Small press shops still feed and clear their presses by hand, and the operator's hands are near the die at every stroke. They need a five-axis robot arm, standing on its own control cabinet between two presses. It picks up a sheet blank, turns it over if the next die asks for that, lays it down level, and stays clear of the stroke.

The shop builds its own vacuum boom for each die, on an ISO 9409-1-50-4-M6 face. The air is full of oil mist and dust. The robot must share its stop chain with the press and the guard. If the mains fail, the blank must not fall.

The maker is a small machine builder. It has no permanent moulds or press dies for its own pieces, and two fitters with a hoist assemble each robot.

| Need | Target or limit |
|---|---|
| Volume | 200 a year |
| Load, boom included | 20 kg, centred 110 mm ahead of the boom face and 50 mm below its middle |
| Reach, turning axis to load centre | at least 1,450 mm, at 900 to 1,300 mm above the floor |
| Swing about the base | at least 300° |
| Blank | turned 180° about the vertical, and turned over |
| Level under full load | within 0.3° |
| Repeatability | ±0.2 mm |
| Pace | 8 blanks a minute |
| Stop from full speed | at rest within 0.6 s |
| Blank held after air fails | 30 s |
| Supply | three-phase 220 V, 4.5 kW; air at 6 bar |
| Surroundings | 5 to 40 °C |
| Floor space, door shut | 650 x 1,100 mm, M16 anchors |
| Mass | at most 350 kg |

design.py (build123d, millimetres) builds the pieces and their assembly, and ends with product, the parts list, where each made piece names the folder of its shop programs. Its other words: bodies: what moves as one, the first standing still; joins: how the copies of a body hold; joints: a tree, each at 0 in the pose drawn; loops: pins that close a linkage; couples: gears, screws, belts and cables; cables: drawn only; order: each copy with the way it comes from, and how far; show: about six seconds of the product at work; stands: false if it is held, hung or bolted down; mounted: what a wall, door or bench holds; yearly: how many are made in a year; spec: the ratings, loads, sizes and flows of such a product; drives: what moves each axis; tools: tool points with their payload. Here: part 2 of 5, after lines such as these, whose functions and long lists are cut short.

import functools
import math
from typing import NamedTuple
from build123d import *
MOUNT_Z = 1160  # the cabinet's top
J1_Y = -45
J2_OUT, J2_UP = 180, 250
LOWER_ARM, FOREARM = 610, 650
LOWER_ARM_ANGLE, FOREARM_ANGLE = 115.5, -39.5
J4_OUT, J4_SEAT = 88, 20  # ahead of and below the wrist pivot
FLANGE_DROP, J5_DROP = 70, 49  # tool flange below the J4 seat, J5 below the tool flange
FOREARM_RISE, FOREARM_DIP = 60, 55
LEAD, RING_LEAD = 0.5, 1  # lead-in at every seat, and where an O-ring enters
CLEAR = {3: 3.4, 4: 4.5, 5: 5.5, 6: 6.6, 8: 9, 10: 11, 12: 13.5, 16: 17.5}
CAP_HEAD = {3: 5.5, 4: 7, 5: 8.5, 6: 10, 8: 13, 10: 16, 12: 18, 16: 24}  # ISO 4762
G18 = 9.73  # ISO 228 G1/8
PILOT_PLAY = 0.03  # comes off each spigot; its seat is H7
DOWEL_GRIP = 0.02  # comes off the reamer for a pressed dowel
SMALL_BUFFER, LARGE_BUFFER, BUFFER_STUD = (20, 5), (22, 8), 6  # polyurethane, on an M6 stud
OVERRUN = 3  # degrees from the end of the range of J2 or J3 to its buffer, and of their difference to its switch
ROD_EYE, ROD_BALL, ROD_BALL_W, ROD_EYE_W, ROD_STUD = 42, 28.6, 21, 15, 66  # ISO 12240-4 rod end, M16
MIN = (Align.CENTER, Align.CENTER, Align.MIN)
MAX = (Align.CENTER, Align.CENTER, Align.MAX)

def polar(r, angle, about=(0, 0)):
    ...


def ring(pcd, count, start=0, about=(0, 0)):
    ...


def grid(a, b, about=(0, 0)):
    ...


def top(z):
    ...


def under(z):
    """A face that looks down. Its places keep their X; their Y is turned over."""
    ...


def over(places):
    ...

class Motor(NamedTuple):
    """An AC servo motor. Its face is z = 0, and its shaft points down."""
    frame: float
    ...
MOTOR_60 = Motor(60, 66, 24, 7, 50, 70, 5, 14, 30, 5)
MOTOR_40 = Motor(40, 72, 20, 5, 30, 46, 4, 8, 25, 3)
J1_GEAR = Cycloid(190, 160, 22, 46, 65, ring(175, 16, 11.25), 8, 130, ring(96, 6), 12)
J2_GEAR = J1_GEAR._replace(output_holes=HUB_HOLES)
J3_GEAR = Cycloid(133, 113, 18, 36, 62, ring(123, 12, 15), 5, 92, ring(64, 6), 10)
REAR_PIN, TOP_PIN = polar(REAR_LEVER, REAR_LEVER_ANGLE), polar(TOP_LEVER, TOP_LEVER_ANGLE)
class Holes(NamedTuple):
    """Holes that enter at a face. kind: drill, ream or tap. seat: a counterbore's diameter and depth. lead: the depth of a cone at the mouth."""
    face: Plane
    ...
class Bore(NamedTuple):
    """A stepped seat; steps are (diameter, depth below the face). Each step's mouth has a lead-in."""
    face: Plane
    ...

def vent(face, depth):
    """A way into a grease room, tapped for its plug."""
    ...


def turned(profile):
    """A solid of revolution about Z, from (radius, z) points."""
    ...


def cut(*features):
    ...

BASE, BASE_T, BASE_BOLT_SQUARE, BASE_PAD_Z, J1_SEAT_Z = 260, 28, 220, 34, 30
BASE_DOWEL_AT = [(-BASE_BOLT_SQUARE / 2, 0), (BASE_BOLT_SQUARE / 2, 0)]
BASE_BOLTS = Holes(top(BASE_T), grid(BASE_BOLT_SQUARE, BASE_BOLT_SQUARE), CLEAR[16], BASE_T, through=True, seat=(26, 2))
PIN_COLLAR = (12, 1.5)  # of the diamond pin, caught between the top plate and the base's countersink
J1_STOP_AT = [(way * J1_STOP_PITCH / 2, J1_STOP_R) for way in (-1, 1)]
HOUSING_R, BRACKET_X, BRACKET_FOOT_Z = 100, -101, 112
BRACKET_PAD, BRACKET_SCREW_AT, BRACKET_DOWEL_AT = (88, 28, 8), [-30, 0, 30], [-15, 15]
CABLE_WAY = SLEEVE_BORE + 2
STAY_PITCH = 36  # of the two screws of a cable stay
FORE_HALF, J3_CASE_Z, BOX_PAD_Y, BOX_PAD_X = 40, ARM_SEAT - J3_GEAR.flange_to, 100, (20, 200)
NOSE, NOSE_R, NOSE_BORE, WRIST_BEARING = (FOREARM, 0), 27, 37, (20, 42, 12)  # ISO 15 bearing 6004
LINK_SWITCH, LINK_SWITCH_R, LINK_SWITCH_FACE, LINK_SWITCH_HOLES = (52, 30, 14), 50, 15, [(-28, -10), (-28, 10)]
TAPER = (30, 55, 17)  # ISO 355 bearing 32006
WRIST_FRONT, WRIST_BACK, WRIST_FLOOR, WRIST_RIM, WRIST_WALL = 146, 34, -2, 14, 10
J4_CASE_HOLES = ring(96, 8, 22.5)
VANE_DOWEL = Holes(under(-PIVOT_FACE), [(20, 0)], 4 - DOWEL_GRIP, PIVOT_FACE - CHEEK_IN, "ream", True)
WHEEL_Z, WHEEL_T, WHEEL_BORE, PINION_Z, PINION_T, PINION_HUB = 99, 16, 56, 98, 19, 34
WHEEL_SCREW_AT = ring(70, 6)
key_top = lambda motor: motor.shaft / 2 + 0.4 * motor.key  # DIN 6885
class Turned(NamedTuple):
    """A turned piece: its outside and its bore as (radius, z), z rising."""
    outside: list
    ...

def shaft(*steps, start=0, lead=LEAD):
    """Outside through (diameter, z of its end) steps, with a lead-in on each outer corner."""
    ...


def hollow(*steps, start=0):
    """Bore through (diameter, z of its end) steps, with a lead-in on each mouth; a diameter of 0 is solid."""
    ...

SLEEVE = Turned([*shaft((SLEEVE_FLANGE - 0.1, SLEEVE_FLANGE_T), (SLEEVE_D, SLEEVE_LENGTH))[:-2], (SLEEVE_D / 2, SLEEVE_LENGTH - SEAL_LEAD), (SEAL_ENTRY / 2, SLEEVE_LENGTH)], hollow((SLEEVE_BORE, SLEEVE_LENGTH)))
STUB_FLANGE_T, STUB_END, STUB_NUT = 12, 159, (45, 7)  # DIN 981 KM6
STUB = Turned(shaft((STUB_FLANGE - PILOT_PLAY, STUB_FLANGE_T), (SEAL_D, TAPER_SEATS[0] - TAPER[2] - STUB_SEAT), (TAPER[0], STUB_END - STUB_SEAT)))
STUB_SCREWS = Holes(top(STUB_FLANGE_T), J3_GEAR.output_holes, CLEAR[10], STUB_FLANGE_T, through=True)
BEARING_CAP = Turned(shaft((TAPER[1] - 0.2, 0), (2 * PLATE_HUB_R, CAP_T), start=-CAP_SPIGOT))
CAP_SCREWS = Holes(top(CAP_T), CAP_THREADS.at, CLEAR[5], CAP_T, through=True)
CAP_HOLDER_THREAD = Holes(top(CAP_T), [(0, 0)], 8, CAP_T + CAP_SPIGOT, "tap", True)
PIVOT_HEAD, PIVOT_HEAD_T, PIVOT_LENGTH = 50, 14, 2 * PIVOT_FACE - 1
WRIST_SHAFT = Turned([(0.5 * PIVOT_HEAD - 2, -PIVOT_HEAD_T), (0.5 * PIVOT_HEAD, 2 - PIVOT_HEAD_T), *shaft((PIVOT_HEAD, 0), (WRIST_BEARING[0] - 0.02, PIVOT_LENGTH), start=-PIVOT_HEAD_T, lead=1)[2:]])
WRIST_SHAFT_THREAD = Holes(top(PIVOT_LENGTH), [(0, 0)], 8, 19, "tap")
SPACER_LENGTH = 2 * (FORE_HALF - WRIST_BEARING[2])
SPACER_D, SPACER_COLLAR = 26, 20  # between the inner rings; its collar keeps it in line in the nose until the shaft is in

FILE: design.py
WRIST_SPACER = Turned(shaft((SPACER_D, (SPACER_LENGTH - SPACER_COLLAR) / 2), (NOSE_BORE - 0.6, (SPACER_LENGTH + SPACER_COLLAR) / 2), (SPACER_D, SPACER_LENGTH)), hollow((WRIST_BEARING[0] + 0.5, SPACER_LENGTH)))
WRIST_CAP = Turned([*shaft((PIVOT_HEAD, PIVOT_HEAD_T))[:2], (0.5 * PIVOT_HEAD, PIVOT_HEAD_T - 2), (0.5 * PIVOT_HEAD - 2, PIVOT_HEAD_T)])
WRIST_CAP_SCREW = Holes(top(PIVOT_HEAD_T), [(0, 0)], CLEAR[8], PIVOT_HEAD_T, through=True, seat=(15, 9))
# The vane is clamped under the cap, on a dowel. It covers the linkage switch until J3 less J2 is 3 degrees past either limit,
# which is 11 degrees before the upper rod would meet the wrist shaft, and 6 before it would meet the lower arm
VANE_T, VANE_R = 3, LINK_SWITCH_R + LINK_SWITCH_FACE
VANE_FROM, VANE_TO = 180 + FOREARM_ANGLE - FOREARM_DIP - OVERRUN, 180 + FOREARM_ANGLE + FOREARM_RISE + OVERRUN
VANE_DOWEL_HOLE = Holes(top(VANE_T), VANE_DOWEL.at, 4.1, VANE_T, through=True)


def make_cable_sleeve():
    with BuildPart() as sleeve:
        add(turned(SLEEVE.profile()))
    return sleeve.part


def make_elbow_shaft():
    with BuildPart() as stub:
        add(turned(STUB.profile()))
        cut(STUB_SCREWS)
    return stub.part


def make_bearing_cap():
    with BuildPart() as cap:
        add(turned(BEARING_CAP.profile()))
        cut(CAP_SCREWS, CAP_HOLDER_THREAD)
    return cap.part


def make_wrist_shaft():
    with BuildPart() as pivot:
        add(turned(WRIST_SHAFT.profile()))
        cut(WRIST_SHAFT_THREAD)
    return pivot.part


def make_wrist_spacer():
    with BuildPart() as spacer:
        add(turned(WRIST_SPACER.profile()))
    return spacer.part


def make_limit_vane():
    with BuildPart() as vane:
        with BuildSketch() as outline:
            with BuildLine():
                Polyline(polar(VANE_R, VANE_TO), (0, 0), polar(VANE_R, VANE_FROM))
                RadiusArc(polar(VANE_R, VANE_FROM), polar(VANE_R, VANE_TO), -VANE_R)
            make_face()
            Circle(PIVOT_HEAD / 2)
            fillet(outline.vertices().filter_by(lambda v: Vector(v).length > VANE_R - 1), 3)
            Circle(CLEAR[8] / 2, mode=Mode.SUBTRACT)
        extrude(amount=VANE_T)
        cut(VANE_DOWEL_HOLE)
    return vane.part


def make_wrist_cap():
    with BuildPart() as cap:
        add(turned(WRIST_CAP.profile()))
        cut(WRIST_CAP_SCREW)
    return cap.part


# ---------------------------------------------------------------- rods and their bracket
ROD_D, ROD_BORE, ROD_START, ROD_THREAD, JAM_NUT = 25, 14, 40, 30, 8
BRACKET_T, BRACKET_DROP = 16, J2_UP + REAR_PIN[1] - BRACKET_FOOT_Z
BRACKET_OUTLINE = [(-46, -BRACKET_DROP - 15), (46, -BRACKET_DROP - 15), (46, -BRACKET_DROP + 15), (27, -BRACKET_DROP + 60), (20, 20), (-20, 20), (-27, -BRACKET_DROP + 60), (-46, -BRACKET_DROP + 15)]
BRACKET_SCREWS = Holes(top(BRACKET_T), [(u, -BRACKET_DROP) for u in BRACKET_SCREW_AT], CLEAR[10], BRACKET_T, through=True)
BRACKET_DOWEL_HOLES = Holes(top(BRACKET_T), [(u, -BRACKET_DROP) for u in BRACKET_DOWEL_AT], 8, BRACKET_T, "ream", True)
BRACKET_PIN = Holes(top(BRACKET_T), [(0, 0)], 16, BRACKET_T, "tap", True)
BRACKET_HOLDER = Holes(top(BRACKET_T), [(0, -BRACKET_DROP + 52)], 8, BRACKET_T, "tap", True)


def rod_threads(centres):
    return [Holes(face, [(0, 0)], 16, ROD_THREAD, "tap", True) for face in (under(0), top(centres - 2 * ROD_START))]


def rod(centres):
    with BuildPart() as tube:
        with BuildSketch():
            Circle(ROD_D / 2)
            Circle(ROD_BORE / 2, mode=Mode.SUBTRACT)
        extrude(amount=centres - 2 * ROD_START)
        cut(*rod_threads(centres))
    return tube.part


def make_lower_rod():
    return rod(LOWER_ARM)


def make_upper_rod():
    return rod(FOREARM)


def bracket_outline():
    with BuildSketch() as sketch:
        Polygon(*BRACKET_OUTLINE, align=None)
        fillet(sketch.vertices().group_by(Axis.Y)[-1], 18)
        fillet(sketch.vertices().sort_by(Axis.Y)[:6], 10)
    return sketch.sketch


def make_rod_bracket():
    with BuildPart() as bracket:
        extrude(bracket_outline(), BRACKET_T)
        cut(BRACKET_SCREWS, BRACKET_DOWEL_HOLES, BRACKET_PIN, BRACKET_HOLDER)
    return bracket.part


# ---------------------------------------------------------------- tool flange, turn-over unit and tool
class Wave(NamedTuple):
    """A strain wave unit. Its seat is z = 0, and its output lies below."""
    motor: Motor
    wall: float  # of the casting or bracket between it and its motor
    length: float
    output: float
    output_z: float
    cup: float
    output_holes: list
    output_screw: float


J4_GEAR = Wave(MOTOR_60, J4_SEAT + WRIST_FLOOR, 52, 78, 56, 62, ring(68, 6, 30), 5)
J5_GEAR = Wave(MOTOR_40, 14, 36, 48, 38, 43, ring(27, 4, 45), 5)
J4_FLANGE, J4_FLANGE_T, J4_BODY, J5_SQUARE, J5_CASE_HOLES, J5_SPIGOT = 107, 20, 86, 64, ring(74, 4, 45), 12
# ISO 9409-1-50-4-M6
ISO_PCD, ISO_RECESS, ISO_RECESS_DEPTH, ISO_PIN = 50, 31.5, 6, 6
FLANGE_D, FLANGE_T, FLANGE_WEB = 88, 17, FLANGE_DROP - J4_GEAR.output_z
TOOL_FLANGE = Turned(shaft((FLANGE_D, FLANGE_T)), hollow((ISO_RECESS, ISO_RECESS_DEPTH), (24, FLANGE_WEB), (J4_GEAR.output, FLANGE_T)))
FLANGE_SCREWS = Holes(under(0), J4_GEAR.output_holes, CLEAR[5], FLANGE_WEB, through=True, seat=(9.5, 6))
FLANGE_THREADS = Holes(under(0), ring(ISO_PCD, 4, 45), 6, FLANGE_WEB, "tap", True)
FLANGE_PIN = Holes(under(0), [(ISO_PCD / 2, 0)], ISO_PIN, FLANGE_WEB, "ream", True)
J5_BAR, J5_ROOF, J5_WALL_X, J5_FOOT, J5_PILOT = 72, 14, -28, 82, 4
J5_BACK = J5_WALL_X - J5_GEAR.wall
J5_BACK_FACE = Plane((J5_BACK, 0, -J5_DROP), x_dir=(0, -1, 0), z_dir=(-1, 0, 0))
J5_BORE = Bore(J5_BACK_FACE, [(0, 0)], [(MOTOR_40.pilot, J5_GEAR.wall)])
J5_MOTOR_THREADS = Holes(J5_BACK_FACE, MOTOR_40.holes(), 4, J5_GEAR.wall, "tap", True)
J5_CASE_THREADS = Holes(J5_BACK_FACE, J5_CASE_HOLES, 5, J5_GEAR.wall, "tap", True)
J5_EARTH = Holes(J5_BACK_FACE, [(0, 38)], 5, 9, "tap")
J5_ROOF_SCREWS = Holes(under(-J5_ROOF), FLANGE_THREADS.at, CLEAR[6], J5_ROOF, through=True, seat=(11, 6.5))
J5_ROOF_PIN = Holes(top(0), FLANGE_PIN.at, ISO_PIN - DOWEL_GRIP, J5_ROOF, "ream", True)
J5_KEY_WAY = vent(Plane(under(-J5_FOOT).location * Pos(J5_WALL_X - J5_GEAR.wall / 2, 6)), J5_FOOT - J5_DROP - 11)  # for the key of the reducer's clamp hub, and then plugged
J5_CLIP_THREAD = Holes(Plane((J5_WALL_X - J5_GEAR.wall / 2, J5_BAR / 2, -10), x_dir=(0, 0, 1), z_dir=(0, 1, 0)), [(0, 0)], 6, 10, "tap")
TOOL_HUB_D, TOOL_HUB_LENGTH, TOOL_SPIGOT, TOOL_DOWEL, TOOL_DOWEL_AT = 40, 44, 3, (4, 10), [(0, 13.5)]
TOOL_HUB = Turned(shaft((TOOL_HUB_D, TOOL_HUB_LENGTH), (J5_SPIGOT - PILOT_PLAY, TOOL_HUB_LENGTH + TOOL_SPIGOT)), hollow((J5_SPIGOT, TOOL_SPIGOT + 1), (0, TOOL_HUB_LENGTH + TOOL_SPIGOT)))
TOOL_HUB_SCREWS = Holes(top(TOOL_HUB_LENGTH), J5_GEAR.output_holes, CLEAR[5], TOOL_HUB_LENGTH, through=True)
TOOL_HUB_DOWELS = [Holes(face, at, TOOL_DOWEL[0] - DOWEL_GRIP, TOOL_DOWEL[1] / 2 + 1, "ream") for face, at in ((under(0), over(TOOL_DOWEL_AT)), (top(TOOL_HUB_LENGTH), TOOL_DOWEL_AT))]
# The head carries the boom of cups, which is built for each die, and hands the vacuum on to it. Its face is ISO 9409-1-50-4-M6, and stands 31 ahead of the wrist.
TOOL_SQUARE, TOOL_D, TOOL_LENGTH, TOOL_T = 64, 70, 36, 12
LOAD_AHEAD, LOAD_BELOW = 110, 50  # the centre of the rated load, from the middle of that face
TOOL_RECESS = Bore(under(0), [(0, 0)], [(J5_SPIGOT, TOOL_SPIGOT + 1)])
TOOL_SCREWS = Holes(top(TOOL_LENGTH), J5_GEAR.output_holes, CLEAR[5], TOOL_LENGTH, through=True, seat=(9.5, TOOL_LENGTH - TOOL_T))
TOOL_DOWEL_HOLE = Holes(under(0), over(TOOL_DOWEL_AT), TOOL_DOWEL[0], TOOL_DOWEL[1] / 2 + 1, "ream")
BOOM_RECESS = Bore(top(TOOL_LENGTH), [(0, 0)], [(ISO_RECESS, ISO_RECESS_DEPTH)])
BOOM_THREADS = Holes(top(TOOL_LENGTH), FLANGE_THREADS.at, 6, 12, "tap")
BOOM_PIN = Holes(top(TOOL_LENGTH), [(0, ISO_PCD / 2)], ISO_PIN, 7, "ream")
PORT_Z, GALLERY = 16, 5  # the galleries meet on the axis, between the screws
PORT_FACES = [Plane((*polar(TOOL_SQUARE / 2, turn), PORT_Z), x_dir=(0, 0, 1), z_dir=(*polar(1, turn), 0)) for turn in (90, 180, 270)]  # the feed, and two outlets
TOOL_PORTS = [Holes(face, [(0, 0)], G18, 8.5, "tap") for face in PORT_FACES]
TOOL_GALLERIES = [Holes(PORT_FACES[0], [(0, 0)], GALLERY, TOOL_SQUARE, through=True), Holes(PORT_FACES[1], [(0, 0)], GALLERY, TOOL_SQUARE / 2 + 0.5)]


def make_tool_flange():
    with BuildPart() as flange:
        add(turned(TOOL_FLANGE.profile()))
        cut(FLANGE_SCREWS, FLANGE_THREADS, FLANGE_PIN)
    return flange.part


def make_turnover_bracket():
    with BuildPart() as bracket:
        with BuildSketch(Plane.XZ):
            Polygon((J5_BACK, 0), (J5_BACK, -J5_FOOT), (J5_WALL_X, -J5_FOOT), (J5_WALL_X, -J5_ROOF), (J5_BACK + J5_BAR + 2, -J5_ROOF), (J5_BACK + J5_BAR + 2, 0), align=None)
        extrude(amount=J5_BAR / 2, both=True)
        Cylinder((ISO_RECESS - PILOT_PLAY) / 2, J5_PILOT, align=MIN)
        chamfer(bracket.edges().group_by(Axis.Z)[-1], LEAD)
        cut(J5_BORE, J5_MOTOR_THREADS, J5_CASE_THREADS, J5_EARTH, J5_ROOF_SCREWS, J5_ROOF_PIN, *J5_KEY_WAY, J5_CLIP_THREAD)
    return bracket.part


def make_tool_hub():
    with BuildPart() as hub:
        add(turned(TOOL_HUB.profile()))
        cut(TOOL_HUB_SCREWS, *TOOL_HUB_DOWELS)
    return hub.part


def make_tool_head():
    with BuildPart() as head:
        with BuildSketch():
            Rectangle(TOOL_SQUARE, TOOL_SQUARE)
            Circle(TOOL_D / 2, mode=Mode.INTERSECT)
        extrude(amount=TOOL_LENGTH)
        cut(TOOL_RECESS, TOOL_SCREWS, TOOL_DOWEL_HOLE, BOOM_RECESS, BOOM_THREADS, BOOM_PIN, *TOOL_GALLERIES, *TOOL_PORTS)
    return head.part


# ---------------------------------------------------------------- stand and cabinet frame
class Tube(NamedTuple):
    """EN 10219 hollow section, along Z."""
    w: float
    h: float
    wall: float
    length: float

    def corner(self):
        return 2 * self.wall


CAB_W, CAB_D, POST_W, POST_D, PLATE_T = 550, 650, 40, 80, 20
FOOT_T, LEG, STAND_Z, STAND_W, STAND_D, SILL_Z = 15, 60, 185, 560, 820, 290
OPEN_W, OPEN_D, POST_Z, HEAD_Z = CAB_W - 2 * POST_W, CAB_D - 2 * POST_D, STAND_Z + 2 * PLATE_T, MOUNT_Z - PLATE_T
STAND_LEG = Tube(LEG, LEG, 3, STAND_Z - FOOT_T)
STAND_SIDE_RAIL, STAND_CROSS_RAIL = Tube(40, 60, 3, STAND_D - 2 * LEG), Tube(40, 60, 3, STAND_W - 2 * LEG)
POST = Tube(POST_W, POST_D, 2.5, HEAD_Z - POST_Z)
FRONT_SILL, SIDE_SILL = Tube(POST_W, 60, 2.5, OPEN_W), Tube(POST_W, 60, 2.5, OPEN_D)
FRONT_HEAD, SIDE_HEAD = Tube(POST_W, 30, 2.5, OPEN_W), Tube(POST_W, 30, 2.5, OPEN_D)
OPEN_FROM, OPEN_TO = SILL_Z + FRONT_SILL.h, HEAD_Z - FRONT_HEAD.h
FOOT, FOOT_HOLE_Y, CORNER_PAD, PAD_BOLT_Y = (70, 150), -44, (LEG, 175), -48
FOOT_HOLE = Holes(top(FOOT_T), [(0, FOOT_HOLE_Y)], 18, FOOT_T, through=True)  # for an M16 floor anchor
PAD_THREAD = Holes(top(PLATE_T), [(0, PAD_BOLT_Y)], 16, PLATE_T, "tap", True)
PAD_HOLE = Holes(top(PLATE_T), [(0, PAD_BOLT_Y)], CLEAR[16], PLATE_T, through=True)
HINGE_Z, HINGE_H, HINGE_LEAF, HINGE_T, HINGE_SCREW_X, HINGE_SCREW_PITCH = (617, 954), 54, 27, 4, 16, 30
HINGE_X = -OPEN_W / 2 + 1.5
HINGE_NUT_HOLES = Holes(Plane.XZ.offset(POST_D / 2), [(HINGE_X - HINGE_SCREW_X + (CAB_W - POST_W) / 2, z - POST_Z + k * HINGE_SCREW_PITCH / 2) for z in HINGE_Z for k in (-1, 1)], 7, POST.wall, through=True)  # for rivet nuts
BATTERY_X, BATTERY_Y, BATTERY_PITCH, COVER_POST = 20, 175, 156, 60  # the cover lifts off behind the motor's tower
on_j1 = lambda places: [(x, y + J1_Y) for x, y in places]
TOP_CABLE_HOLES = [Holes(top(PLATE_T), on_j1([(0, 0)]), 60, PLATE_T, through=True), Holes(top(PLATE_T), [(BATTERY_X + 60, BATTERY_Y)], 20, PLATE_T, through=True)]
TOP_THREADS = Holes(top(PLATE_T), on_j1(BASE_BOLTS.at), 16, PLATE_T, "tap", True)
TOP_DOWELS = Holes(top(PLATE_T), on_j1(BASE_DOWEL_AT), 10 - DOWEL_GRIP, PLATE_T, "ream", True)
BATTERY_COVER_THREADS = Holes(top(PLATE_T), [(BATTERY_X + way * BATTERY_PITCH / 2, BATTERY_Y) for way in (-1, 1)], 5, 12, "tap")
BATTERY_THREADS = Holes(top(PLATE_T), [(BATTERY_X - 10 + way * 46, BATTERY_Y) for way in (-1, 1)], 5, 12, "tap")
J1_STOP_THREADS = Holes(top(PLATE_T), on_j1(J1_STOP_AT), 12, PLATE_T, "tap", True)
EYE_THREADS = Holes(top(PLATE_T), grid(430, 520), 10, PLATE_T, "tap", True)  # for DIN 580 lifting eyes, whose shank is 17 long; plugs close them in service
# flat bars frame the door and the strip: the door closes on a sponge strip on its jambs, and the strip lies on its tabs
FLAT_W, TAB_T, JAMB_DEPTH, THRESHOLD_Z = 20, 4, 20, 520
TAB, TAB_Z, TAB_PITCH, STRIP_LIFT = (FLAT_W, THRESHOLD_Z - OPEN_FROM - 2 * TAB_T), (OPEN_FROM + THRESHOLD_Z) / 2, 147, 2
JAMB_LENGTH = OPEN_TO - THRESHOLD_Z - 2 * FLAT_W
BAR_T, BACK_BAR, BACK_SCREW_X = 6, (OPEN_W, 30), 190
TAB_THREADS = Holes(top(TAB_T), [(0, (STRIP_LIFT + way * TAB_PITCH) / 2) for way in (-1, 1)], 4, TAB_T, "tap", True)
BACK_BAR_THREADS = Holes(top(BAR_T), [(-BACK_SCREW_X, 0), (BACK_SCREW_X, 0)], 6, BAR_T, "tap", True)
FRAME_EARTH = Holes(top(BAR_T), [(12 - OPEN_W / 2, 0)], 5, BAR_T, "tap", True)  # beside the backplate, on a spot masked from the paint


def tube(size):
    with BuildPart() as length:
        with BuildSketch():
            RectangleRounded(size.w, size.h, size.corner())
            RectangleRounded(size.w - 2 * size.wall, size.h - 2 * size.wall, size.corner() - size.wall, mode=Mode.SUBTRACT)
        extrude(amount=size.length)
    return length.part


def plate(size, t, corner, *holes):
    with BuildPart() as blank:
        with BuildSketch():
            RectangleRounded(*size, corner)
        extrude(amount=t)
        cut(*holes)
    return blank.part


def make_stand_leg():
    return tube(STAND_LEG)


def make_stand_side_rail():
    return tube(STAND_SIDE_RAIL)


def make_stand_cross_rail():
    return tube(STAND_CROSS_RAIL)


def make_post():
    return tube(POST)


def make_hinge_post():
    with BuildPart() as post:
        add(tube(POST))
        cut(HINGE_NUT_HOLES)
    return post.part


def make_front_sill():
    return tube(FRONT_SILL)


def make_side_sill():
    return tube(SIDE_SILL)


def make_front_head_rail():
    return tube(FRONT_HEAD)


def make_side_head_rail():
    return tube(SIDE_HEAD)


def make_foot_plate():
    return plate(FOOT, FOOT_T, 10, FOOT_HOLE)


def make_stand_pad():
    return plate(CORNER_PAD, PLATE_T, 4, PAD_THREAD)


def make_cabinet_pad():
    return plate(CORNER_PAD, PLATE_T, 4, PAD_HOLE)


def make_top_plate():
    return plate((CAB_W, CAB_D), PLATE_T, POST.corner(), *TOP_CABLE_HOLES, TOP_THREADS, TOP_DOWELS, BATTERY_COVER_THREADS, BATTERY_THREADS, J1_STOP_THREADS, EYE_THREADS)


def make_tab():
    return plate(TAB, TAB_T, 1, TAB_THREADS)


def flat_bar(length):
    with BuildPart() as bar:
        Box(FLAT_W, TAB_T, length, align=MIN)
    return bar.part


def make_door_jamb():
    return flat_bar(JAMB_LENGTH)


def make_door_bar():
    return flat_bar(OPEN_W)


def make_backplate_bar():
    return plate(BACK_BAR, BAR_T, 1, BACK_BAR_THREADS, FRAME_EARTH)


# ---------------------------------------------------------------- folded sheet
SHEET, BEND_R = 1.5, 1.5


class Pan(NamedTuple):
    """A sheet with four sides folded up; its outer face is z = 0.
    holes: (x, y, d); windows: (x, y, a, b); wall_holes: (the side's bearing in degrees, place along it, height, d); closed: the corners meet."""
    a: float
    b: float
    height: float
    holes: list = []
    windows: list = []
    wall_holes: list = []
    closed: bool = False

    def sides(self):
        """Bearing, distance from the middle, flat length of the bend, and how far the side reaches past that at each end."""
        edge = BEND_R + SHEET
        return [(turn, (self.b if turn % 180 else self.a) / 2, (self.a if turn % 180 else self.b) - 2 * edge, self.closed * (edge if turn % 180 else BEND_R - 0.2)) for turn in (0, 90, 180, 270)]

def pan(size):
    edge = BEND_R + SHEET
    with BuildPart() as sheet:
        Box(size.a - 2 * edge, size.b - 2 * edge, SHEET, align=MIN)
        for turn, reach, length, ear in size.sides():
            with BuildSketch(Plane.XZ.rotated((0, 0, turn))):
                with BuildLine():
                    Polyline((reach, edge), (reach, size.height), (reach - SHEET, size.height), (reach - SHEET, edge))
                    RadiusArc((reach - SHEET, edge), (reach - edge, SHEET), BEND_R)
                    Line((reach - edge, SHEET), (reach - edge, 0))
                    RadiusArc((reach - edge, 0), (reach, edge), -edge)
                make_face()
            extrude(amount=length / 2, both=True)
            if ear:
                with Locations(Rot(0, 0, turn) * Pos(reach, 0, size.height)):
                    Box(SHEET, length + 2 * ear, size.height - edge - SHEET, align=(Align.MAX, Align.CENTER, Align.MAX))
            for side_turn, along, height, d in size.wall_holes:
                if side_turn == turn:
                    with Locations(Rot(0, 0, turn) * Pos(reach, along, height) * Rot(0, 90, 0)):
                        Cylinder(d / 2, 3 * SHEET, mode=Mode.SUBTRACT)
        for x, y, d in size.holes:
            with Locations((x, y)):
                Cylinder(d / 2, 3 * SHEET, mode=Mode.SUBTRACT)
        for x, y, a, b in size.windows:
            with Locations((x, y)):
                Box(a, b, 3 * SHEET, mode=Mode.SUBTRACT)
    return sheet.part


class Angle(NamedTuple):
    """A plate with one bend, whose inner radius is its thickness. Its foot lies on z = 0 and runs along X from the outer face of its leg, which is x = 0.
    foot_holes: (x, y, d); leg_holes: (y, z, d)."""
    width: float
    foot: float
    leg: float
    t: float
    foot_holes: list
    leg_holes: list = []
    corner: float = 5


LEG_FACE = Plane((0, 0, 0), x_dir=(0, -1, 0), z_dir=(-1, 0, 0))  # of an angle; its X is the angle's -Y, and its Y is up


def bent_angle(size, *holes):
    t = size.t
    with BuildPart() as sheet:
        with BuildSketch(Plane.XZ):
            with BuildLine():
                Polyline((2 * t, 0), (size.foot, 0), (size.foot, t), (2 * t, t))
                RadiusArc((2 * t, t), (t, 2 * t), t)
                Polyline((t, 2 * t), (t, size.leg), (0, size.leg), (0, 2 * t))
                RadiusArc((0, 2 * t), (2 * t, 0), -2 * t)
            make_face()
        extrude(amount=size.width / 2, both=True)
        fillet(sheet.edges().filter_by(Axis.Z).group_by(Axis.X)[-1] + sheet.edges().filter_by(Axis.X).group_by(Axis.Z)[-1], size.corner)
        cut(*[Holes(top(t), [(x, y)], d, t) for x, y, d in size.foot_holes], *[Holes(LEG_FACE, [(-y, z)], d, t) for y, z, d in size.leg_holes], *holes)
    return sheet.part


DOOR_GAP, FLANGE_H, FOLD_PLAY = 3, 18, 0.6
GRILLE, GRILLE_CUT, GRILLE_X, GRILLE_Z, SIDE_GRILLE_AT = 152, 125, 103, 910, (160, 494)
PANEL_Z, PANEL_H, PANEL_HOLE = (OPEN_FROM + OPEN_TO) / 2, OPEN_TO - OPEN_FROM, 22.5  # IEC 60947-5-1 cut-out
STRIP, STRIP_T = (OPEN_W - 2 * DOOR_GAP, THRESHOLD_Z - OPEN_FROM - STRIP_LIFT), 2
STRIP_Z = THRESHOLD_Z - STRIP[1] / 2
DOOR_FROM, DOOR_TO = STRIP_Z + STRIP[1] / 2 + DOOR_GAP, OPEN_TO - 4
DOOR_Z = (DOOR_FROM + DOOR_TO) / 2
LATCH_X, LATCH_Z, LATCH_PLATE, LATCH_CUT, LATCH_PITCH, LATCH_SPINDLE = 178, 759, (27, 86), (22, 56), 72, -16
SPONGE_W, SPONGE_T, SPONGE_SQUEEZED = 10, 4, 3
# stop button, the socket for guard and press, and the brake release buttons of J1, J2, J3 and J5: on the right side, next to the door
STOP_BUTTON_AT, INTERLOCK_AT, RELEASE_AT = (195, 300), (195, 200), [(105 - 50 * k, 300) for k in range(4)]
DOOR_EARTH_AT = (GRILLE_X + 70, GRILLE_Z - DOOR_Z - 40)  # a clinch stud under the grille's rim
SIDE_PANEL = Pan(OPEN_D, PANEL_H - FOLD_PLAY, FLANGE_H, windows=[(SIDE_GRILLE_AT[0], SIDE_GRILLE_AT[1] - PANEL_Z, GRILLE_CUT, GRILLE_CUT)])
CONTROL_PANEL = SIDE_PANEL._replace(holes=[(*at, PANEL_HOLE) for at in (STOP_BUTTON_AT, INTERLOCK_AT, *RELEASE_AT)])
REAR_PANEL = Pan(OPEN_W, PANEL_H - FOLD_PLAY, FLANGE_H)
# the door is drawn from the inside: its X runs toward the hinges
DOOR = Pan(STRIP[0], DOOR_TO - DOOR_FROM, FLANGE_H,
           [*[(-HINGE_X - HINGE_SCREW_X, z - DOOR_Z + k * HINGE_SCREW_PITCH / 2, CLEAR[5]) for z in HINGE_Z for k in (-1, 1)], *[(-LATCH_X, LATCH_Z - DOOR_Z + k * LATCH_PITCH / 2, CLEAR[4]) for k in (-1, 1)], (*DOOR_EARTH_AT, 5)],
           [*[(way * GRILLE_X, GRILLE_Z - DOOR_Z, GRILLE_CUT, GRILLE_CUT) for way in (-1, 1)], (-LATCH_X, LATCH_Z - DOOR_Z, *LATCH_CUT)], closed=True)
STRIP_STEP, STRIP_ROW = 61, 31.5
MAINS_AT, SWITCH_AT, PENDANT_AT = (-2 * STRIP_STEP, 0), (0, STRIP_ROW), (STRIP_STEP, STRIP_ROW)
LARGE_BLANKS, SMALL_BLANKS = [(-STRIP_STEP, STRIP_ROW), (-STRIP_STEP, -STRIP_ROW)], [(0, -STRIP_ROW), (STRIP_STEP, -STRIP_ROW), (2 * STRIP_STEP, 0)]
LARGE_BLANK, SMALL_BLANK, TAB_X = 32, 25, (OPEN_W - TAB[0]) / 2
STRIP_SCREWS = Holes(top(STRIP_T), grid(2 * TAB_X, TAB_PITCH), CLEAR[4], STRIP_T, through=True)
STRIP_HOLES = [Holes(top(STRIP_T), at, d, STRIP_T, through=True) for at, d in (([MAINS_AT, SWITCH_AT, PENDANT_AT], PANEL_HOLE), (LARGE_BLANKS, LARGE_BLANK), (SMALL_BLANKS, SMALL_BLANK))]
RATING_PLATE, RATING_PLATE_T, RATING_PLATE_AT = (80, 62), 0.8, (197, 1061)
TONGUE, TONGUE_REACH, TONGUE_T, SPINDLE_SQUARE = 26, 50, 5, 8
TONGUE_RAMP, RAMP_ANGLE = 3, 20  # draws the door onto its gasket

BOX_A, BOX_B, BOX_H, BOX_X, BOX_SIDE, LID_SCREW_X, LID_SCREW_DROP = 270, 175, 95, 115, 45.5, 80, 12
BOX_FEET = [(x - BOX_X, -z - BOX_SIDE) for x in BOX_PAD_X for z in (-16, 16)]
GLAND, SPLIT_GLAND, CONDUIT, CONDUIT_GLAND_Z = 16, 32, 36, 40
SPLIT_GLAND_AT, TUBE_GLAND_AT, SILENCER_AT = (-61, 25), (14, 36), (14, 62)  # in the front wall
VACUUM_UNIT_AT, RESERVOIR_AT, BOX_TERMINALS_AT, BOX_EARTH_AT, CLINCH_HOLE = (20, 42), (-5, -55), (-10, -8), (-70, 55), 5.4


class Device(NamedTuple):
    """Bought electrical gear on a foot with a screw hole at each end."""
    w: float
    h: float
    depth: float

    def holes(self, about=(0, 0), lying=False):
        return [(about[0] + lying * way * (self.h / 2 + 7), about[1] + (not lying) * way * (self.h / 2 + 7)) for way in (-1, 1)]


DEVICE_FOOT = 3
VACUUM_UNIT, RESERVOIR, BOX_TERMINALS, BATTERY = Device(32, 110, 60), Device(52, 136, 54), Device(30, 110, 24), Device(40, 78, 36)
# one braking resistor for each large drive lies on the floor, under the right grille and away from all plastics
RESISTOR, RESISTOR_AT, AIR_INLET_AT, HARNESS_CLAMP_AT = Device(60, 190, 30), [(100, y) for y in (-210, -140, -70)], (-180, -230), (-74, -120)
RESISTOR_EARTH_AT = (20, RESISTOR.holes()[1][1])
# The arm's harness parts from the cabinet at a panel on the floor, which faces the door: five power plugs below, five encoder plugs and the valves' plug above
PLUG_PANEL_AT, PLUG_PITCH, PLUG_PANEL_EARTH_AT = (-100, 70), 30, (0, 90)
POWER_SOCKET_AT, SIGNAL_SOCKET_AT = ([(PLUG_PITCH * (k - (count - 1) / 2), z) for k in range(count)] for count, z in ((5, 32), (6, 64)))
PLUG_PANEL = Angle(190, 50, 102, DEVICE_FOOT, [(38, y, CLEAR[5]) for y in (-75, 75)], [*[(-x, z, GLAND + 0.5) for x, z in POWER_SOCKET_AT + SIGNAL_SOCKET_AT], (*PLUG_PANEL_EARTH_AT, 5)])
RESISTOR_STUDS, PLUG_PANEL_STUDS = [p for at in RESISTOR_AT for p in RESISTOR.holes(at, True)], [(PLUG_PANEL_AT[0] - y, PLUG_PANEL_AT[1] + x) for x, y, d in PLUG_PANEL.foot_holes]
FLOOR_STUDS = [*RESISTOR_STUDS, *PLUG_PANEL_STUDS, HARNESS_CLAMP_AT]
# One stay on the lower arm and one beside the J3 motor each carry two clamps, for the ends of that motor's two conduits
STAY_SCREWS_AT, STAY_CLAMP_Y, J3_CONDUIT = (65, -13), 13, 30
CABLE_STAY = Angle(50, 94, 152, 5, [(STAY_SCREWS_AT[0] + way * STAY_PITCH / 2, STAY_SCREWS_AT[1], CLEAR[6]) for way in (-1, 1)])
STAY_THREADS = Holes(LEG_FACE, [(-STAY_CLAMP_Y, z) for z in (72, 137)], 8, CABLE_STAY.t, "tap", True)
FLOOR_PANEL = Pan(OPEN_W - FOLD_PLAY, CAB_D - 2 * POST_W, FLANGE_H, [(*AIR_INLET_AT, GLAND + 0.5), *[(x, y, 5) for x, y in FLOOR_STUDS]])
BOX_DEVICE_HOLES = VACUUM_UNIT.holes(VACUUM_UNIT_AT, True) + RESERVOIR.holes(RESERVOIR_AT, True) + BOX_TERMINALS.holes(BOX_TERMINALS_AT, True)
LID_SCREWS = [(turn, way * LID_SCREW_X) for turn in (90, 270) for way in (-1, 1)]
# The box's four corner seams and their reliefs are welded tight and dressed before it is coated; the beads are not drawn
JUNCTION_BOX = Pan(BOX_A, BOX_B, BOX_H - SHEET - SPONGE_SQUEEZED, [*[(x, y, CLEAR[6]) for x, y in BOX_FEET], *[(x, y, 5) for x, y in (*BOX_DEVICE_HOLES, BOX_EARTH_AT)]], [],
                   [(180, 0, CONDUIT_GLAND_Z, 50.5), (0, *SPLIT_GLAND_AT, SPLIT_GLAND + 0.5), *[(0, *at, GLAND + 0.5) for at in (TUBE_GLAND_AT, SILENCER_AT)],
                    *[(turn, along, BOX_H - LID_SCREW_DROP, CLINCH_HOLE) for turn, along in LID_SCREWS]], True)
BOX_LID = Pan(BOX_A + 2 * SHEET + FOLD_PLAY, BOX_B + 2 * SHEET + FOLD_PLAY, FLANGE_H, wall_holes=[(turn, along, LID_SCREW_DROP, CLEAR[4]) for turn, along in LID_SCREWS], closed=True)
BATTERY_COVER = Pan(180, 90, COVER_POST + SHEET, [(x - BATTERY_X, 0, CLEAR[5]) for x, y in BATTERY_COVER_THREADS.at], closed=True)

# the backplate, as seen through the door
BACKPLATE, BACKPLATE_T, BACK_BAR_PITCH, BACK_Y = (420, 690), 5, 660, CAB_D / 2 - POST_D + 6
LARGE_DRIVE, SMALL_DRIVE, CONTROLLER, SUPPLY = Device(80, 180, 170), Device(45, 160, 140), Device(160, 120, 55), Device(62, 125, 110)
LINE_FILTER = Device(60, 190, 50)
LARGE_DRIVE_AT, SMALL_DRIVE_AT = [(x, 195) for x in (-160, -65, 30)], [(x, 195) for x in (110, 170)]
CONTROLLER_AT, SUPPLY_AT, BOARD_AT, LINE_FILTER_AT = (-115, 0), (20, 0), (135, 0), (-85, -255)
EARTH_AT = [(-160 + 40 * k, -307) for k in range(9)]  # mains, cabinet frame, door, turret, junction box, plug panel, three resistors
DIN_RAIL, DIN_RAIL_AT, SHORT_RAIL, SHORT_RAIL_AT, RAIL_END = 380, (0, -150), 130, (110, -245), 10
BOARD, BOARD_T, BOARD_PITCH, BOARD_LIFT = (110, 100), 1.6, (102, 92), 10
BOARD_CORNER, BOARD_SUPPLY_AT, BOARD_RELAY_AT, BOARD_INPUT_AT, BOARD_OUTPUT_AT = 2, (-43, 18), (-43, 0), (0, -40), (0, 30)
LARGE_DRIVE_HOLES, SMALL_DRIVE_HOLES = ([p for at in places for p in size.holes(at)] for size, places in ((LARGE_DRIVE, LARGE_DRIVE_AT), (SMALL_DRIVE, SMALL_DRIVE_AT)))
DEVICE_THREADS = Holes(top(BACKPLATE_T), LARGE_DRIVE_HOLES + SMALL_DRIVE_HOLES + CONTROLLER.holes(CONTROLLER_AT) + SUPPLY.holes(SUPPLY_AT) + LINE_FILTER.holes(LINE_FILTER_AT, True), 5, BACKPLATE_T, "tap", True)
RAIL_THREADS = Holes(top(BACKPLATE_T), [(x + way * (length / 2 - RAIL_END), y) for length, (x, y) in ((DIN_RAIL, DIN_RAIL_AT), (SHORT_RAIL, SHORT_RAIL_AT)) for way in (-1, 1)], 5, BACKPLATE_T, "tap", True)
EARTH_THREADS = Holes(top(BACKPLATE_T), EARTH_AT, 5, BACKPLATE_T, "tap", True)
BOARD_THREADS = Holes(top(BACKPLATE_T), grid(*BOARD_PITCH, BOARD_AT), 3, BACKPLATE_T, "tap", True)
BACKPLATE_SCREWS = Holes(top(BACKPLATE_T), grid(2 * BACK_SCREW_X, BACK_BAR_PITCH), CLEAR[6], BACKPLATE_T, through=True)
BOARD_SCREWS = Holes(top(BOARD_T), grid(*BOARD_PITCH), 3.2, BOARD_T, through=True)


def make_side_panel():
    return pan(SIDE_PANEL)


def make_control_panel():
    return pan(CONTROL_PANEL)


def make_rear_panel():
    return pan(REAR_PANEL)


def make_floor_panel():
    return pan(FLOOR_PANEL)


def make_door():
    return pan(DOOR)


def make_junction_box():
    return pan(JUNCTION_BOX)


def make_box_lid():
    return pan(BOX_LID)


def make_battery_cover():
    return pan(BATTERY_COVER)


def make_plug_panel():
    return bent_angle(PLUG_PANEL)


def make_cable_stay():
    return bent_angle(CABLE_STAY, STAY_THREADS)


def make_connector_strip():
    return plate(STRIP, STRIP_T, 2, STRIP_SCREWS, *STRIP_HOLES)


def make_backplate():
    return plate(BACKPLATE, BACKPLATE_T, 5, DEVICE_THREADS, RAIL_THREADS, EARTH_THREADS, BOARD_THREADS, BACKPLATE_SCREWS)


def make_rating_plate():
    return plate(RATING_PLATE, RATING_PLATE_T, 2)


def tongue_outline():
    with BuildSketch() as sketch:
        with Locations(((TONGUE_REACH - TONGUE / 2) / 2, 0)):
            RectangleRounded(TONGUE_REACH + TONGUE / 2, TONGUE, 6)
        Rectangle(SPINDLE_SQUARE + 0.2, SPINDLE_SQUARE + 0.2, mode=Mode.SUBTRACT)
    return sketch.sketch


def make_latch_tongue():
    with BuildPart() as tongue:
        extrude(tongue_outline(), TONGUE_T)
        with BuildSketch(Plane.YZ):
            Polygon((TONGUE / 2 - TONGUE_RAMP / math.tan(math.radians(RAMP_ANGLE)), 0), (TONGUE / 2, 0), (TONGUE / 2, TONGUE_RAMP), align=None)
        extrude(amount=TONGUE_REACH, both=True, mode=Mode.SUBTRACT)
    return tongue.part


def make_brake_board():
    return plate(BOARD, BOARD_T, BOARD_CORNER, BOARD_SCREWS)


# ---------------------------------------------------------------- bought: fasteners and bearings
def hexagon(across, height):
    with BuildPart() as prism:
        with BuildSketch():
            RegularPolygon(across / 2, 6, major_radius=False)
        extrude(amount=height)
    return prism.part


def screw(standard, d, length):
    head, height = {"ISO4762": (CAP_HEAD.get(d), d), "ISO7380": (1.9 * d, 0.55 * d), "ISO7045": ({3: 5.6, 4: 8, 5: 9.5}.get(d), {3: 2.4, 4: 3.1, 5: 3.7}.get(d)), "TAPPING": (8, 3.5)}[standard]
    crown = [(head / 2, 0.9 * height), (0.44 * head, height)] if standard == "ISO4762" else [(head / 2, 0.3 * height), (0.42 * head, 0.7 * height), (0.26 * head, height)]
    tip = [(0.1 * d, -length), (d / 2, 0.8 * d - length)] if standard == "TAPPING" else [(0.42 * d, -length), (d / 2, 0.08 * d - length)]
    with BuildPart() as bolt:
        add(turned([(0, -length), *tip, (d / 2, 0), (head / 2, 0), *crown, (0, height)]))
        add(hexagon((0.83 if standard == "ISO4762" else 0.55) * d, height).moved(Pos(0, 0, 0.45 * height)), mode=Mode.SUBTRACT)
    return bolt.part


def nut(d, across, height, over_ring=0):
    with BuildPart() as part:
        add(hexagon(across, height))
        if over_ring:
            add(turned([(0, height), (0.47 * across, height), (0.4 * across, over_ring), (0, over_ring)]))
        Cylinder(d / 2, max(height, over_ring), align=MIN, mode=Mode.SUBTRACT)
    return part.part


RIVET_NUT_HEAD = 1


def make_rivet_nut():
    """As sold, before its neck is folded behind the wall"""
    return turned([(2.8, RIVET_NUT_HEAD), (5, RIVET_NUT_HEAD), (5, 0), (3.45, 0), (3.45, -11.6), (3.05, -12), (2.5, -12), (2.5, -6.5), (2.8, -6.5)])


def make_clinch_nut():
    return turned([(2, -0.9), (CLINCH_HOLE / 2, -0.9), (CLINCH_HOLE / 2, 0), (3.95, 0), (3.95, 2), (2, 2)])


def make_clinch_stud():
    return turned([(0, 0), (2.5, 0), (2.5, 11.4), (1.9, 12), (0, 12)])


def washer(bore, d, t):
    return turned([(bore / 2, 0), (d / 2, 0), (d / 2, t), (bore / 2, t)])


def dowel(d, length):
    return turned([(0, 0), (0.4 * d, 0), (d / 2, 0.1 * d), (d / 2, length - 0.1 * d), (0.4 * d, length), (0, length)])


def make_diamond_pin():
    """It is relieved along the line to the round dowel, which takes up the error in the pitch of their holes."""
    with BuildPart() as pin:
        add(dowel(10, 40))
        with BuildSketch(top(PLATE_T - 2)):
            Circle(6)
            Polygon((3.6, 0), (0, 6.4), (-3.6, 0), (0, -6.4), align=None, mode=Mode.SUBTRACT)
        extrude(amount=40, mode=Mode.SUBTRACT)
        with Locations(top(PLATE_T - 2)):
            Cylinder(PIN_COLLAR[0] / 2, PIN_COLLAR[1], align=MIN)
    return pin.part


def buffer(d, height):
    return turned([(0, -BUFFER_STUD), (2.5, -BUFFER_STUD), (3, 0.5 - BUFFER_STUD), (3, 0), (d / 2, 0), (d / 2, height - 1), (d / 2 - 1, height), (0, height)])


def make_linkage_switch():
    """The middle of its active face lies over the origin."""
    with BuildPart() as switch:
        with BuildSketch():
            with Locations((LINK_SWITCH_FACE, 0)):
                RectangleRounded(*LINK_SWITCH[:2], 3, align=(Align.MAX, Align.CENTER))
        extrude(amount=LINK_SWITCH[2])
        cut(Holes(top(LINK_SWITCH[2]), LINK_SWITCH_HOLES, CLEAR[4], LINK_SWITCH[2]))
    return switch.part


def gasket(a, b, edge=0):
    """A sponge strip round a rectangle, stuck on z = 0; edge: it follows the inside of a bend."""
    with BuildPart() as strip:
        Box(a, b, SPONGE_T, align=MIN)
        if edge:
            chamfer(strip.edges().group_by(Axis.Z)[0], edge)
        Box(a - 2 * SPONGE_W, b - 2 * SPONGE_W, SPONGE_T, align=MIN, mode=Mode.SUBTRACT)
    return strip.part


def sealing_plug(d):
    with BuildPart() as plug:
        Cylinder(d / 2, d, align=MAX)
        add(hexagon(d / 2, 3).moved(Pos(0, 0, -3)), mode=Mode.SUBTRACT)
    return plug.part


def make_grease_plug():
    with BuildPart() as plug:
        add(turned([(0, -8), (5, -8), (5, 0), (7, 0), (7, 3), (0, 3)]))
        add(hexagon(5, 5).moved(Pos(0, 0, -2)), mode=Mode.SUBTRACT)
    return plug.part


def make_lock_nut():
    with BuildPart() as part:
        add(washer(TAPER[0], *STUB_NUT))
        with PolarLocations(STUB_NUT[0] / 2, 4):
            Box(4, 5, STUB_NUT[1], align=MIN, mode=Mode.SUBTRACT)
    return part.part


def make_ball_bearing_inner():
    return washer(WRIST_BEARING[0], 27, WRIST_BEARING[2])


def make_ball_bearing_outer():
    r, w = WRIST_BEARING[1] / 2, WRIST_BEARING[2]
    return turned([(13.55, 0.3), (17.5, 0.3), (17.5, 0), (r, 0), (r, w), (17.5, w), (17.5, w - 0.3), (13.55, w - 0.3)])


def make_taper_cup():
    return turned([(22.1, 0), (TAPER[1] / 2 - 1, 0), (TAPER[1] / 2, 1), (TAPER[1] / 2, 13), (25.8, 13)])


def make_taper_cone():
    return turned([(TAPER[0] / 2, 0), (19.5, 0), (22.35, 1), (25.75, 13), (25, 14.5), (21.5, 14.5), (21.5, TAPER[2]), (TAPER[0] / 2 + 1, TAPER[2]), (TAPER[0] / 2, TAPER[2] - 1)])


def shaft_seal(d, od, w):
    r, outer = d / 2, od / 2
    return turned([(r + 1, 0), (outer, 0), (outer, w), (outer - 1.5, w), (outer - 1.5, 1.5), (r + 2.5, 1.5), (r + 2.5, w - 1), (r + 1, w - 1), (r, w - 2), (r, w - 3), (r + 1, 2)])


def o_ring(bore, cord):
    with BuildPart() as seal:
        Torus((bore + cord) / 2, cord / 2)
    return seal.part


def bung(hole, grip):
    """A rubber cup with a rim, pushed into a cored window; its rim lies on z = 0."""
    r = hole / 2
    return turned([(0, 1.5), (r + 3, 1.5), (r + 3, 0), (r + 0.8, 0), (r + 0.8, 1.5 - grip), (r - 1, -grip), (r - 3, -grip), (r - 3, -1), (0, -1)])


def grommet(hole, bore, rim):
    """A rubber sleeve with a bell mouth, pushed into the top plate; its rim lies on z = 0."""
    r = hole / 2
    return turned([(bore / 2, 2 - PLATE_T), (r - 1, 2 - PLATE_T), (r + 0.4, 4 - PLATE_T), (r + 0.4, 0), (r + 5, 0), (r + 5, rim), (bore / 2 + 3, rim), (bore / 2, rim - 3)])


# The leads through J1 fill 43% of the sleeve: power of J1 to J5, their encoders, the valves, air, and two earth bonds.
# In the seal they lie 1 mm or more apart; the clamp on the floor draws them together.
LEAD_D, BUNDLED = [11.5, 11.5, 11.5, 7.5, 7.5, 6, 6, 6, 6, 6, 6, 6, 4, 4], 0.8
ENCODER_LEAD, VALVE_LEAD, AIR_LEAD, BOX_BOND_LEAD, TURRET_BOND_LEAD = 5, 10, 11, 12, 13
SLEEVE_WAYS = [polar(r, turn) for r, turns in ((14, (120, 0, 240)), (8.5, (180, 60)), (16.5, (43, 317, 283, 197, 163, 77)), (8.5, (300,)), (3.5, (120, 240))) for turn in turns]


def make_cable_seal():
    """A split rubber plug that grips each lead; its rim lies on z = 0."""
    r = CABLE_WAY / 2
    with BuildPart() as plug:
        add(turned([(0, -18), (r - 1, -18), (r + 1, -14), (r + 1, 0), (r + 2, 0), (r + 2, 4), (r + 1, 5), (0, 5)]))
        cut(*[Holes(top(5), [at], d, 23) for at, d in zip(SLEEVE_WAYS, LEAD_D)])
    return plug.part


def make_rod_end_eye():
    with BuildPart() as eye:
        Cylinder(ROD_EYE / 2, ROD_EYE_W)
        fillet(eye.edges().filter_by(GeomType.CIRCLE), 2)
        add(turned([(0, 17), (7.2, 17), (8, 26), (8, ROD_STUD - 1), (7, ROD_STUD), (0, ROD_STUD)]).moved(Rot(0, 90, 0)))
        Sphere(ROD_BALL / 2 + 0.03, mode=Mode.SUBTRACT)
    return eye.part


def make_rod_end_ball():
    with BuildPart() as ball:
        Sphere(ROD_BALL / 2)
        Box(ROD_EYE, ROD_EYE, ROD_BALL_W, mode=Mode.INTERSECT)
        Cylinder(8, ROD_BALL_W, mode=Mode.SUBTRACT)
    return ball.part


# ---------------------------------------------------------------- bought: motors and reducers
def motor_plugs(motor):
    """Power and encoder plug: z, diameter, and how far each stands off the frame."""
    big = motor.frame >= 100
    return [(0.6 * motor.body, 34 if big else 14, 60 if big else 13), (motor.body + motor.cap / 2, 24 if big else 12, 40 if big else 12)]


def motor_case(motor):
    half, corner = motor.frame / 2, motor.pcd / 2 / math.sqrt(2) - CAP_HEAD[motor.screw] / 2 - 1
    spigot = {130: 6, 100: 5}.get(motor.frame, 3)
    with BuildPart() as case:
        with BuildSketch():
            RectangleRounded(motor.frame, motor.frame, 0.08 * motor.frame)
        extrude(amount=motor.body)
        with BuildSketch(top(motor.flange)):  # the corners are relieved for the screws
            with Locations(*grid(2 * corner + half, 2 * corner + half)):
                RectangleRounded(half, half, CAP_HEAD[motor.screw] / 2)
        extrude(amount=motor.body, mode=Mode.SUBTRACT)
        with BuildSketch(top(motor.body)):  # brake and encoder cover
            RectangleRounded(0.74 * motor.frame, 0.74 * motor.frame, 0.27 * motor.frame)
        extrude(amount=motor.cap)
        chamfer(case.edges().group_by(Axis.Z)[-1], 0.03 * motor.frame)
        add(turned([(0, -spigot), (motor.pilot / 2 - LEAD, -spigot), ((motor.pilot - PILOT_PLAY) / 2, LEAD - spigot), ((motor.pilot - PILOT_PLAY) / 2, 0), (0, 0)]))
        for z, d, height in motor_plugs(motor):
            with Locations(Pos(0, 0.3 * motor.frame, z) * Rot(-90, 0, 0)):
                Cylinder(d / 2, 0.2 * motor.frame + height, align=MIN)
            if motor.frame >= 100:  # keyed angle plug with its coupling nut
                with Locations(Pos(0, half + 0.3 * height, z) * Rot(-90, 0, 0)):
                    Cylinder(d / 2 + 2.5, 12)
                with Locations(Pos(0, half + height - 0.4 * d - 1, z) * Rot(0, 90, 0)):
                    Cylinder(0.36 * d, 1.2 * d, align=MIN)
        add(turned([(0, -spigot), (motor.shaft / 2 + 3.05, -spigot), (motor.shaft / 2 + 3.05, motor.flange + 2), (0.26 * motor.frame + 0.5, motor.flange + 2), (0.26 * motor.frame + 0.5, motor.body - 10), (motor.shaft / 2 + 0.05, motor.body - 10),
                    (motor.shaft / 2 + 0.05, motor.body + 8), (0, motor.body + 8)]), mode=Mode.SUBTRACT)
        cut(Holes(top(motor.flange), motor.holes(), CLEAR[motor.screw], motor.flange))
    return case.part


def motor_rotor(motor):
    r, shoulder = motor.shaft / 2 - 0.005, -7 if motor.frame >= 100 else -3
    with BuildPart() as rotor:
        add(turned([(0, -motor.reach), (r - LEAD, -motor.reach), (r, LEAD - motor.reach), (r, shoulder), (motor.shaft / 2 + 3, shoulder), (motor.shaft / 2 + 3, motor.flange + 3), (0.26 * motor.frame, motor.flange + 3),
                    (0.26 * motor.frame, motor.body - 11), (motor.shaft / 2, motor.body - 11), (motor.shaft / 2, motor.body + 7), (0, motor.body + 7)]))
        with Locations((0, 0, 3 - motor.reach)):  # parallel key, as supplied
            Box(key_top(motor), motor.key - 0.02, 0.55 * motor.reach, align=(Align.MIN, Align.CENTER, Align.MIN))
        if motor.frame >= 100:
            cut(shaft_thread(motor))
    return rotor.part


def shaft_thread(motor):
    return Holes(under(-motor.reach), [(0, 0)], 6, 16, "tap")


def keyed_bore(motor, z, length):
    with Locations((0, 0, z)):
        Cylinder(motor.shaft / 2, length, align=MIN, mode=Mode.SUBTRACT)
        Box(key_top(motor) + 0.2, motor.key, length, align=(Align.MIN, Align.CENTER, Align.MIN), mode=Mode.SUBTRACT)


O_RING, O_RING_GROOVE, O_RING_Z = 2.5, (2, 3.4), 8  # cord; groove's depth and width; above the flange
O_RING_BORES = [gear.body - 2 * O_RING_GROOVE[0] for gear in (J2_GEAR, J3_GEAR)]
J1_INPUT_D, J1_INPUT_BORE, INPUT_FROM, INPUT_WEB = 82, 50, 26, 10


def cycloid_case(gear, lid=0):
    """lid: the bore of an end plate that carries a hollow input."""
    r, groove = (gear.body - PILOT_PLAY) / 2, gear.flange_to + O_RING_Z
    with BuildPart() as case:
        add(turned([(gear.output / 2 + 0.1, 6), (r - 1, 6), (r, 7), (r, gear.flange_from), (gear.flange / 2 - 1, gear.flange_from), (gear.flange / 2, gear.flange_from + 1), (gear.flange / 2, gear.flange_to - 1), (gear.flange / 2 - 1, gear.flange_to),
                    (r, gear.flange_to), (r, groove - O_RING_GROOVE[1] / 2), (gear.body / 2 - O_RING_GROOVE[0], groove - O_RING_GROOVE[1] / 2), (gear.body / 2 - O_RING_GROOVE[0], groove + O_RING_GROOVE[1] / 2), (r, groove + O_RING_GROOVE[1] / 2),
                    (r, gear.length - 1), (r - 1, gear.length), (gear.output / 2 + 0.1, gear.length)]))
        if lid:
            add(washer(lid, gear.output + 2, 2.9).moved(Pos(0, 0, gear.length - 2.9)))
        cut(Holes(top(gear.flange_to), gear.case_holes, CLEAR[gear.case_screw], gear.flange_to - gear.flange_from))
    return case.part


def output_threads(gear):
    return Holes(under(0), over(gear.output_holes), gear.output_screw, 20, "tap")


def cycloid_carrier(gear, input_d, bore):
    r = (gear.output - PILOT_PLAY) / 2
    with BuildPart() as carrier:
        add(turned([(bore / 2, 0), (r - LEAD, 0), (r, LEAD), (r, gear.length - 3), (input_d / 2 + 0.05, gear.length - 3), (input_d / 2 + 0.05, INPUT_FROM - 1), (bore / 2, INPUT_FROM - 1)]))
        cut(output_threads(gear))
    return carrier.part


def cycloid_input(motor, motor_z):
    """The input gear, keyed to the motor's shaft and drawn onto it by an end screw."""
    end = motor_z - motor.reach
    with BuildPart() as gear:
        add(turned([(5.5, INPUT_FROM), (motor.shaft / 2 + 6, INPUT_FROM), (motor.shaft / 2 + 6, motor_z - 10), (CLEAR[6] / 2, motor_z - 10), (CLEAR[6] / 2, end - INPUT_WEB), (5.5, end - INPUT_WEB)]))
        keyed_bore(motor, end, motor.reach)
    return gear.part


J1_INPUT_THREADS = Holes(top(WHEEL_Z - J1_SEAT_Z), WHEEL_SCREW_AT, 5, 12, "tap")


def make_j1_reducer_input():
    face, pilot = WHEEL_Z - J1_SEAT_Z, (WHEEL_BORE - PILOT_PLAY) / 2
    groove = [(J1_INPUT_D / 2 - depth, J1_GEAR.length + z) for depth, z in ((0, -2.95), (1.55, -2.95), (1.55, 0.05), (0, 0.05))]
    with BuildPart() as sleeve:
        add(turned([(J1_INPUT_BORE / 2, INPUT_FROM), (J1_INPUT_D / 2, INPUT_FROM), *groove, (J1_INPUT_D / 2, face), (pilot, face), (pilot, face + 5), (J1_INPUT_BORE / 2, face + 5)]))
        cut(J1_INPUT_THREADS)
    return sleeve.part


def wave_room(gear):
    add(turned([(0, 3), (gear.motor.shaft / 2 + 5.05, 3), (gear.motor.shaft / 2 + 5.05, -2), (gear.cup / 2 + 0.3, -2), (gear.cup / 2 + 0.3, 16 - gear.length), (gear.output / 2 + 0.05, 16 - gear.length), (gear.output / 2 + 0.05, -gear.length), (0, -gear.length)]), mode=Mode.SUBTRACT)


def make_j4_reducer_case():
    with BuildPart() as case:
        add(turned([(0, -J4_GEAR.length), *shaft((J4_BODY, -J4_FLANGE_T), (J4_FLANGE, 0), (MOTOR_60.pilot - PILOT_PLAY, 3), start=-J4_GEAR.length), (0, 3)]))
        wave_room(J4_GEAR)
        cut(Holes(top(0), J4_CASE_HOLES, CLEAR[5], J4_FLANGE_T))
    return case.part


J5_CASE_SCREWS = Holes(under(-J5_GEAR.length), J5_CASE_HOLES, CLEAR[5], J5_GEAR.length, seat=(9, 6))


def make_j5_reducer_case():
    with BuildPart() as case:
        with BuildSketch():
            RectangleRounded(J5_SQUARE, J5_SQUARE, 4)
        extrude(amount=-J5_GEAR.length)
        Cylinder((MOTOR_40.pilot - PILOT_PLAY) / 2, 3, align=MIN)
        wave_room(J5_GEAR)
        cut(J5_CASE_SCREWS)
    return case.part


def wave_threads(gear):
    return Holes(under(-gear.output_z), gear.output_holes, gear.output_screw, 11, "tap")


def wave_output(gear, spigot=0):
    """The flexible cup on the inner ring of its crossed roller bearing."""
    r, floor = (gear.output - PILOT_PLAY) / 2, 15.5 - gear.length
    with BuildPart() as output:
        add(turned([(0, -gear.output_z), (r - LEAD, -gear.output_z), (r, LEAD - gear.output_z), (r, floor), (gear.cup / 2, floor), (gear.cup / 2, -3), (gear.cup / 2 - 1, -3), (gear.cup / 2 - 1, floor), (0, floor)]))
        if spigot:
            with Locations((0, 0, -gear.output_z)):
                Cylinder((spigot - PILOT_PLAY) / 2, TOOL_SPIGOT, align=MAX)
            cut(Holes(under(-gear.output_z), over(TOOL_DOWEL_AT), TOOL_DOWEL[0], TOOL_DOWEL[1] / 2 + 1, "ream"))
        cut(wave_threads(gear))
    return output.part


def wave_generator(gear):
    with BuildPart() as cam:
        add(turned([(0, -13), (gear.cup / 2 - 1.05, -13), (gear.cup / 2 - 1.05, -4), (gear.motor.shaft / 2 + 5, -4), (gear.motor.shaft / 2 + 5, gear.wall - 3), (0, gear.wall - 3)]))
        keyed_bore(gear.motor, -13, gear.wall + 10)
    return cam.part


# ---------------------------------------------------------------- bought: cabinet fittings and electrics
GRILLE_T, GRILLE_DEPTH, FAN, FAN_T, FAN_PITCH, LOUVRES, BARB, TAPPING_PILOT = 12, 16, 120, 25, 105, 11, 0.6, 3.3
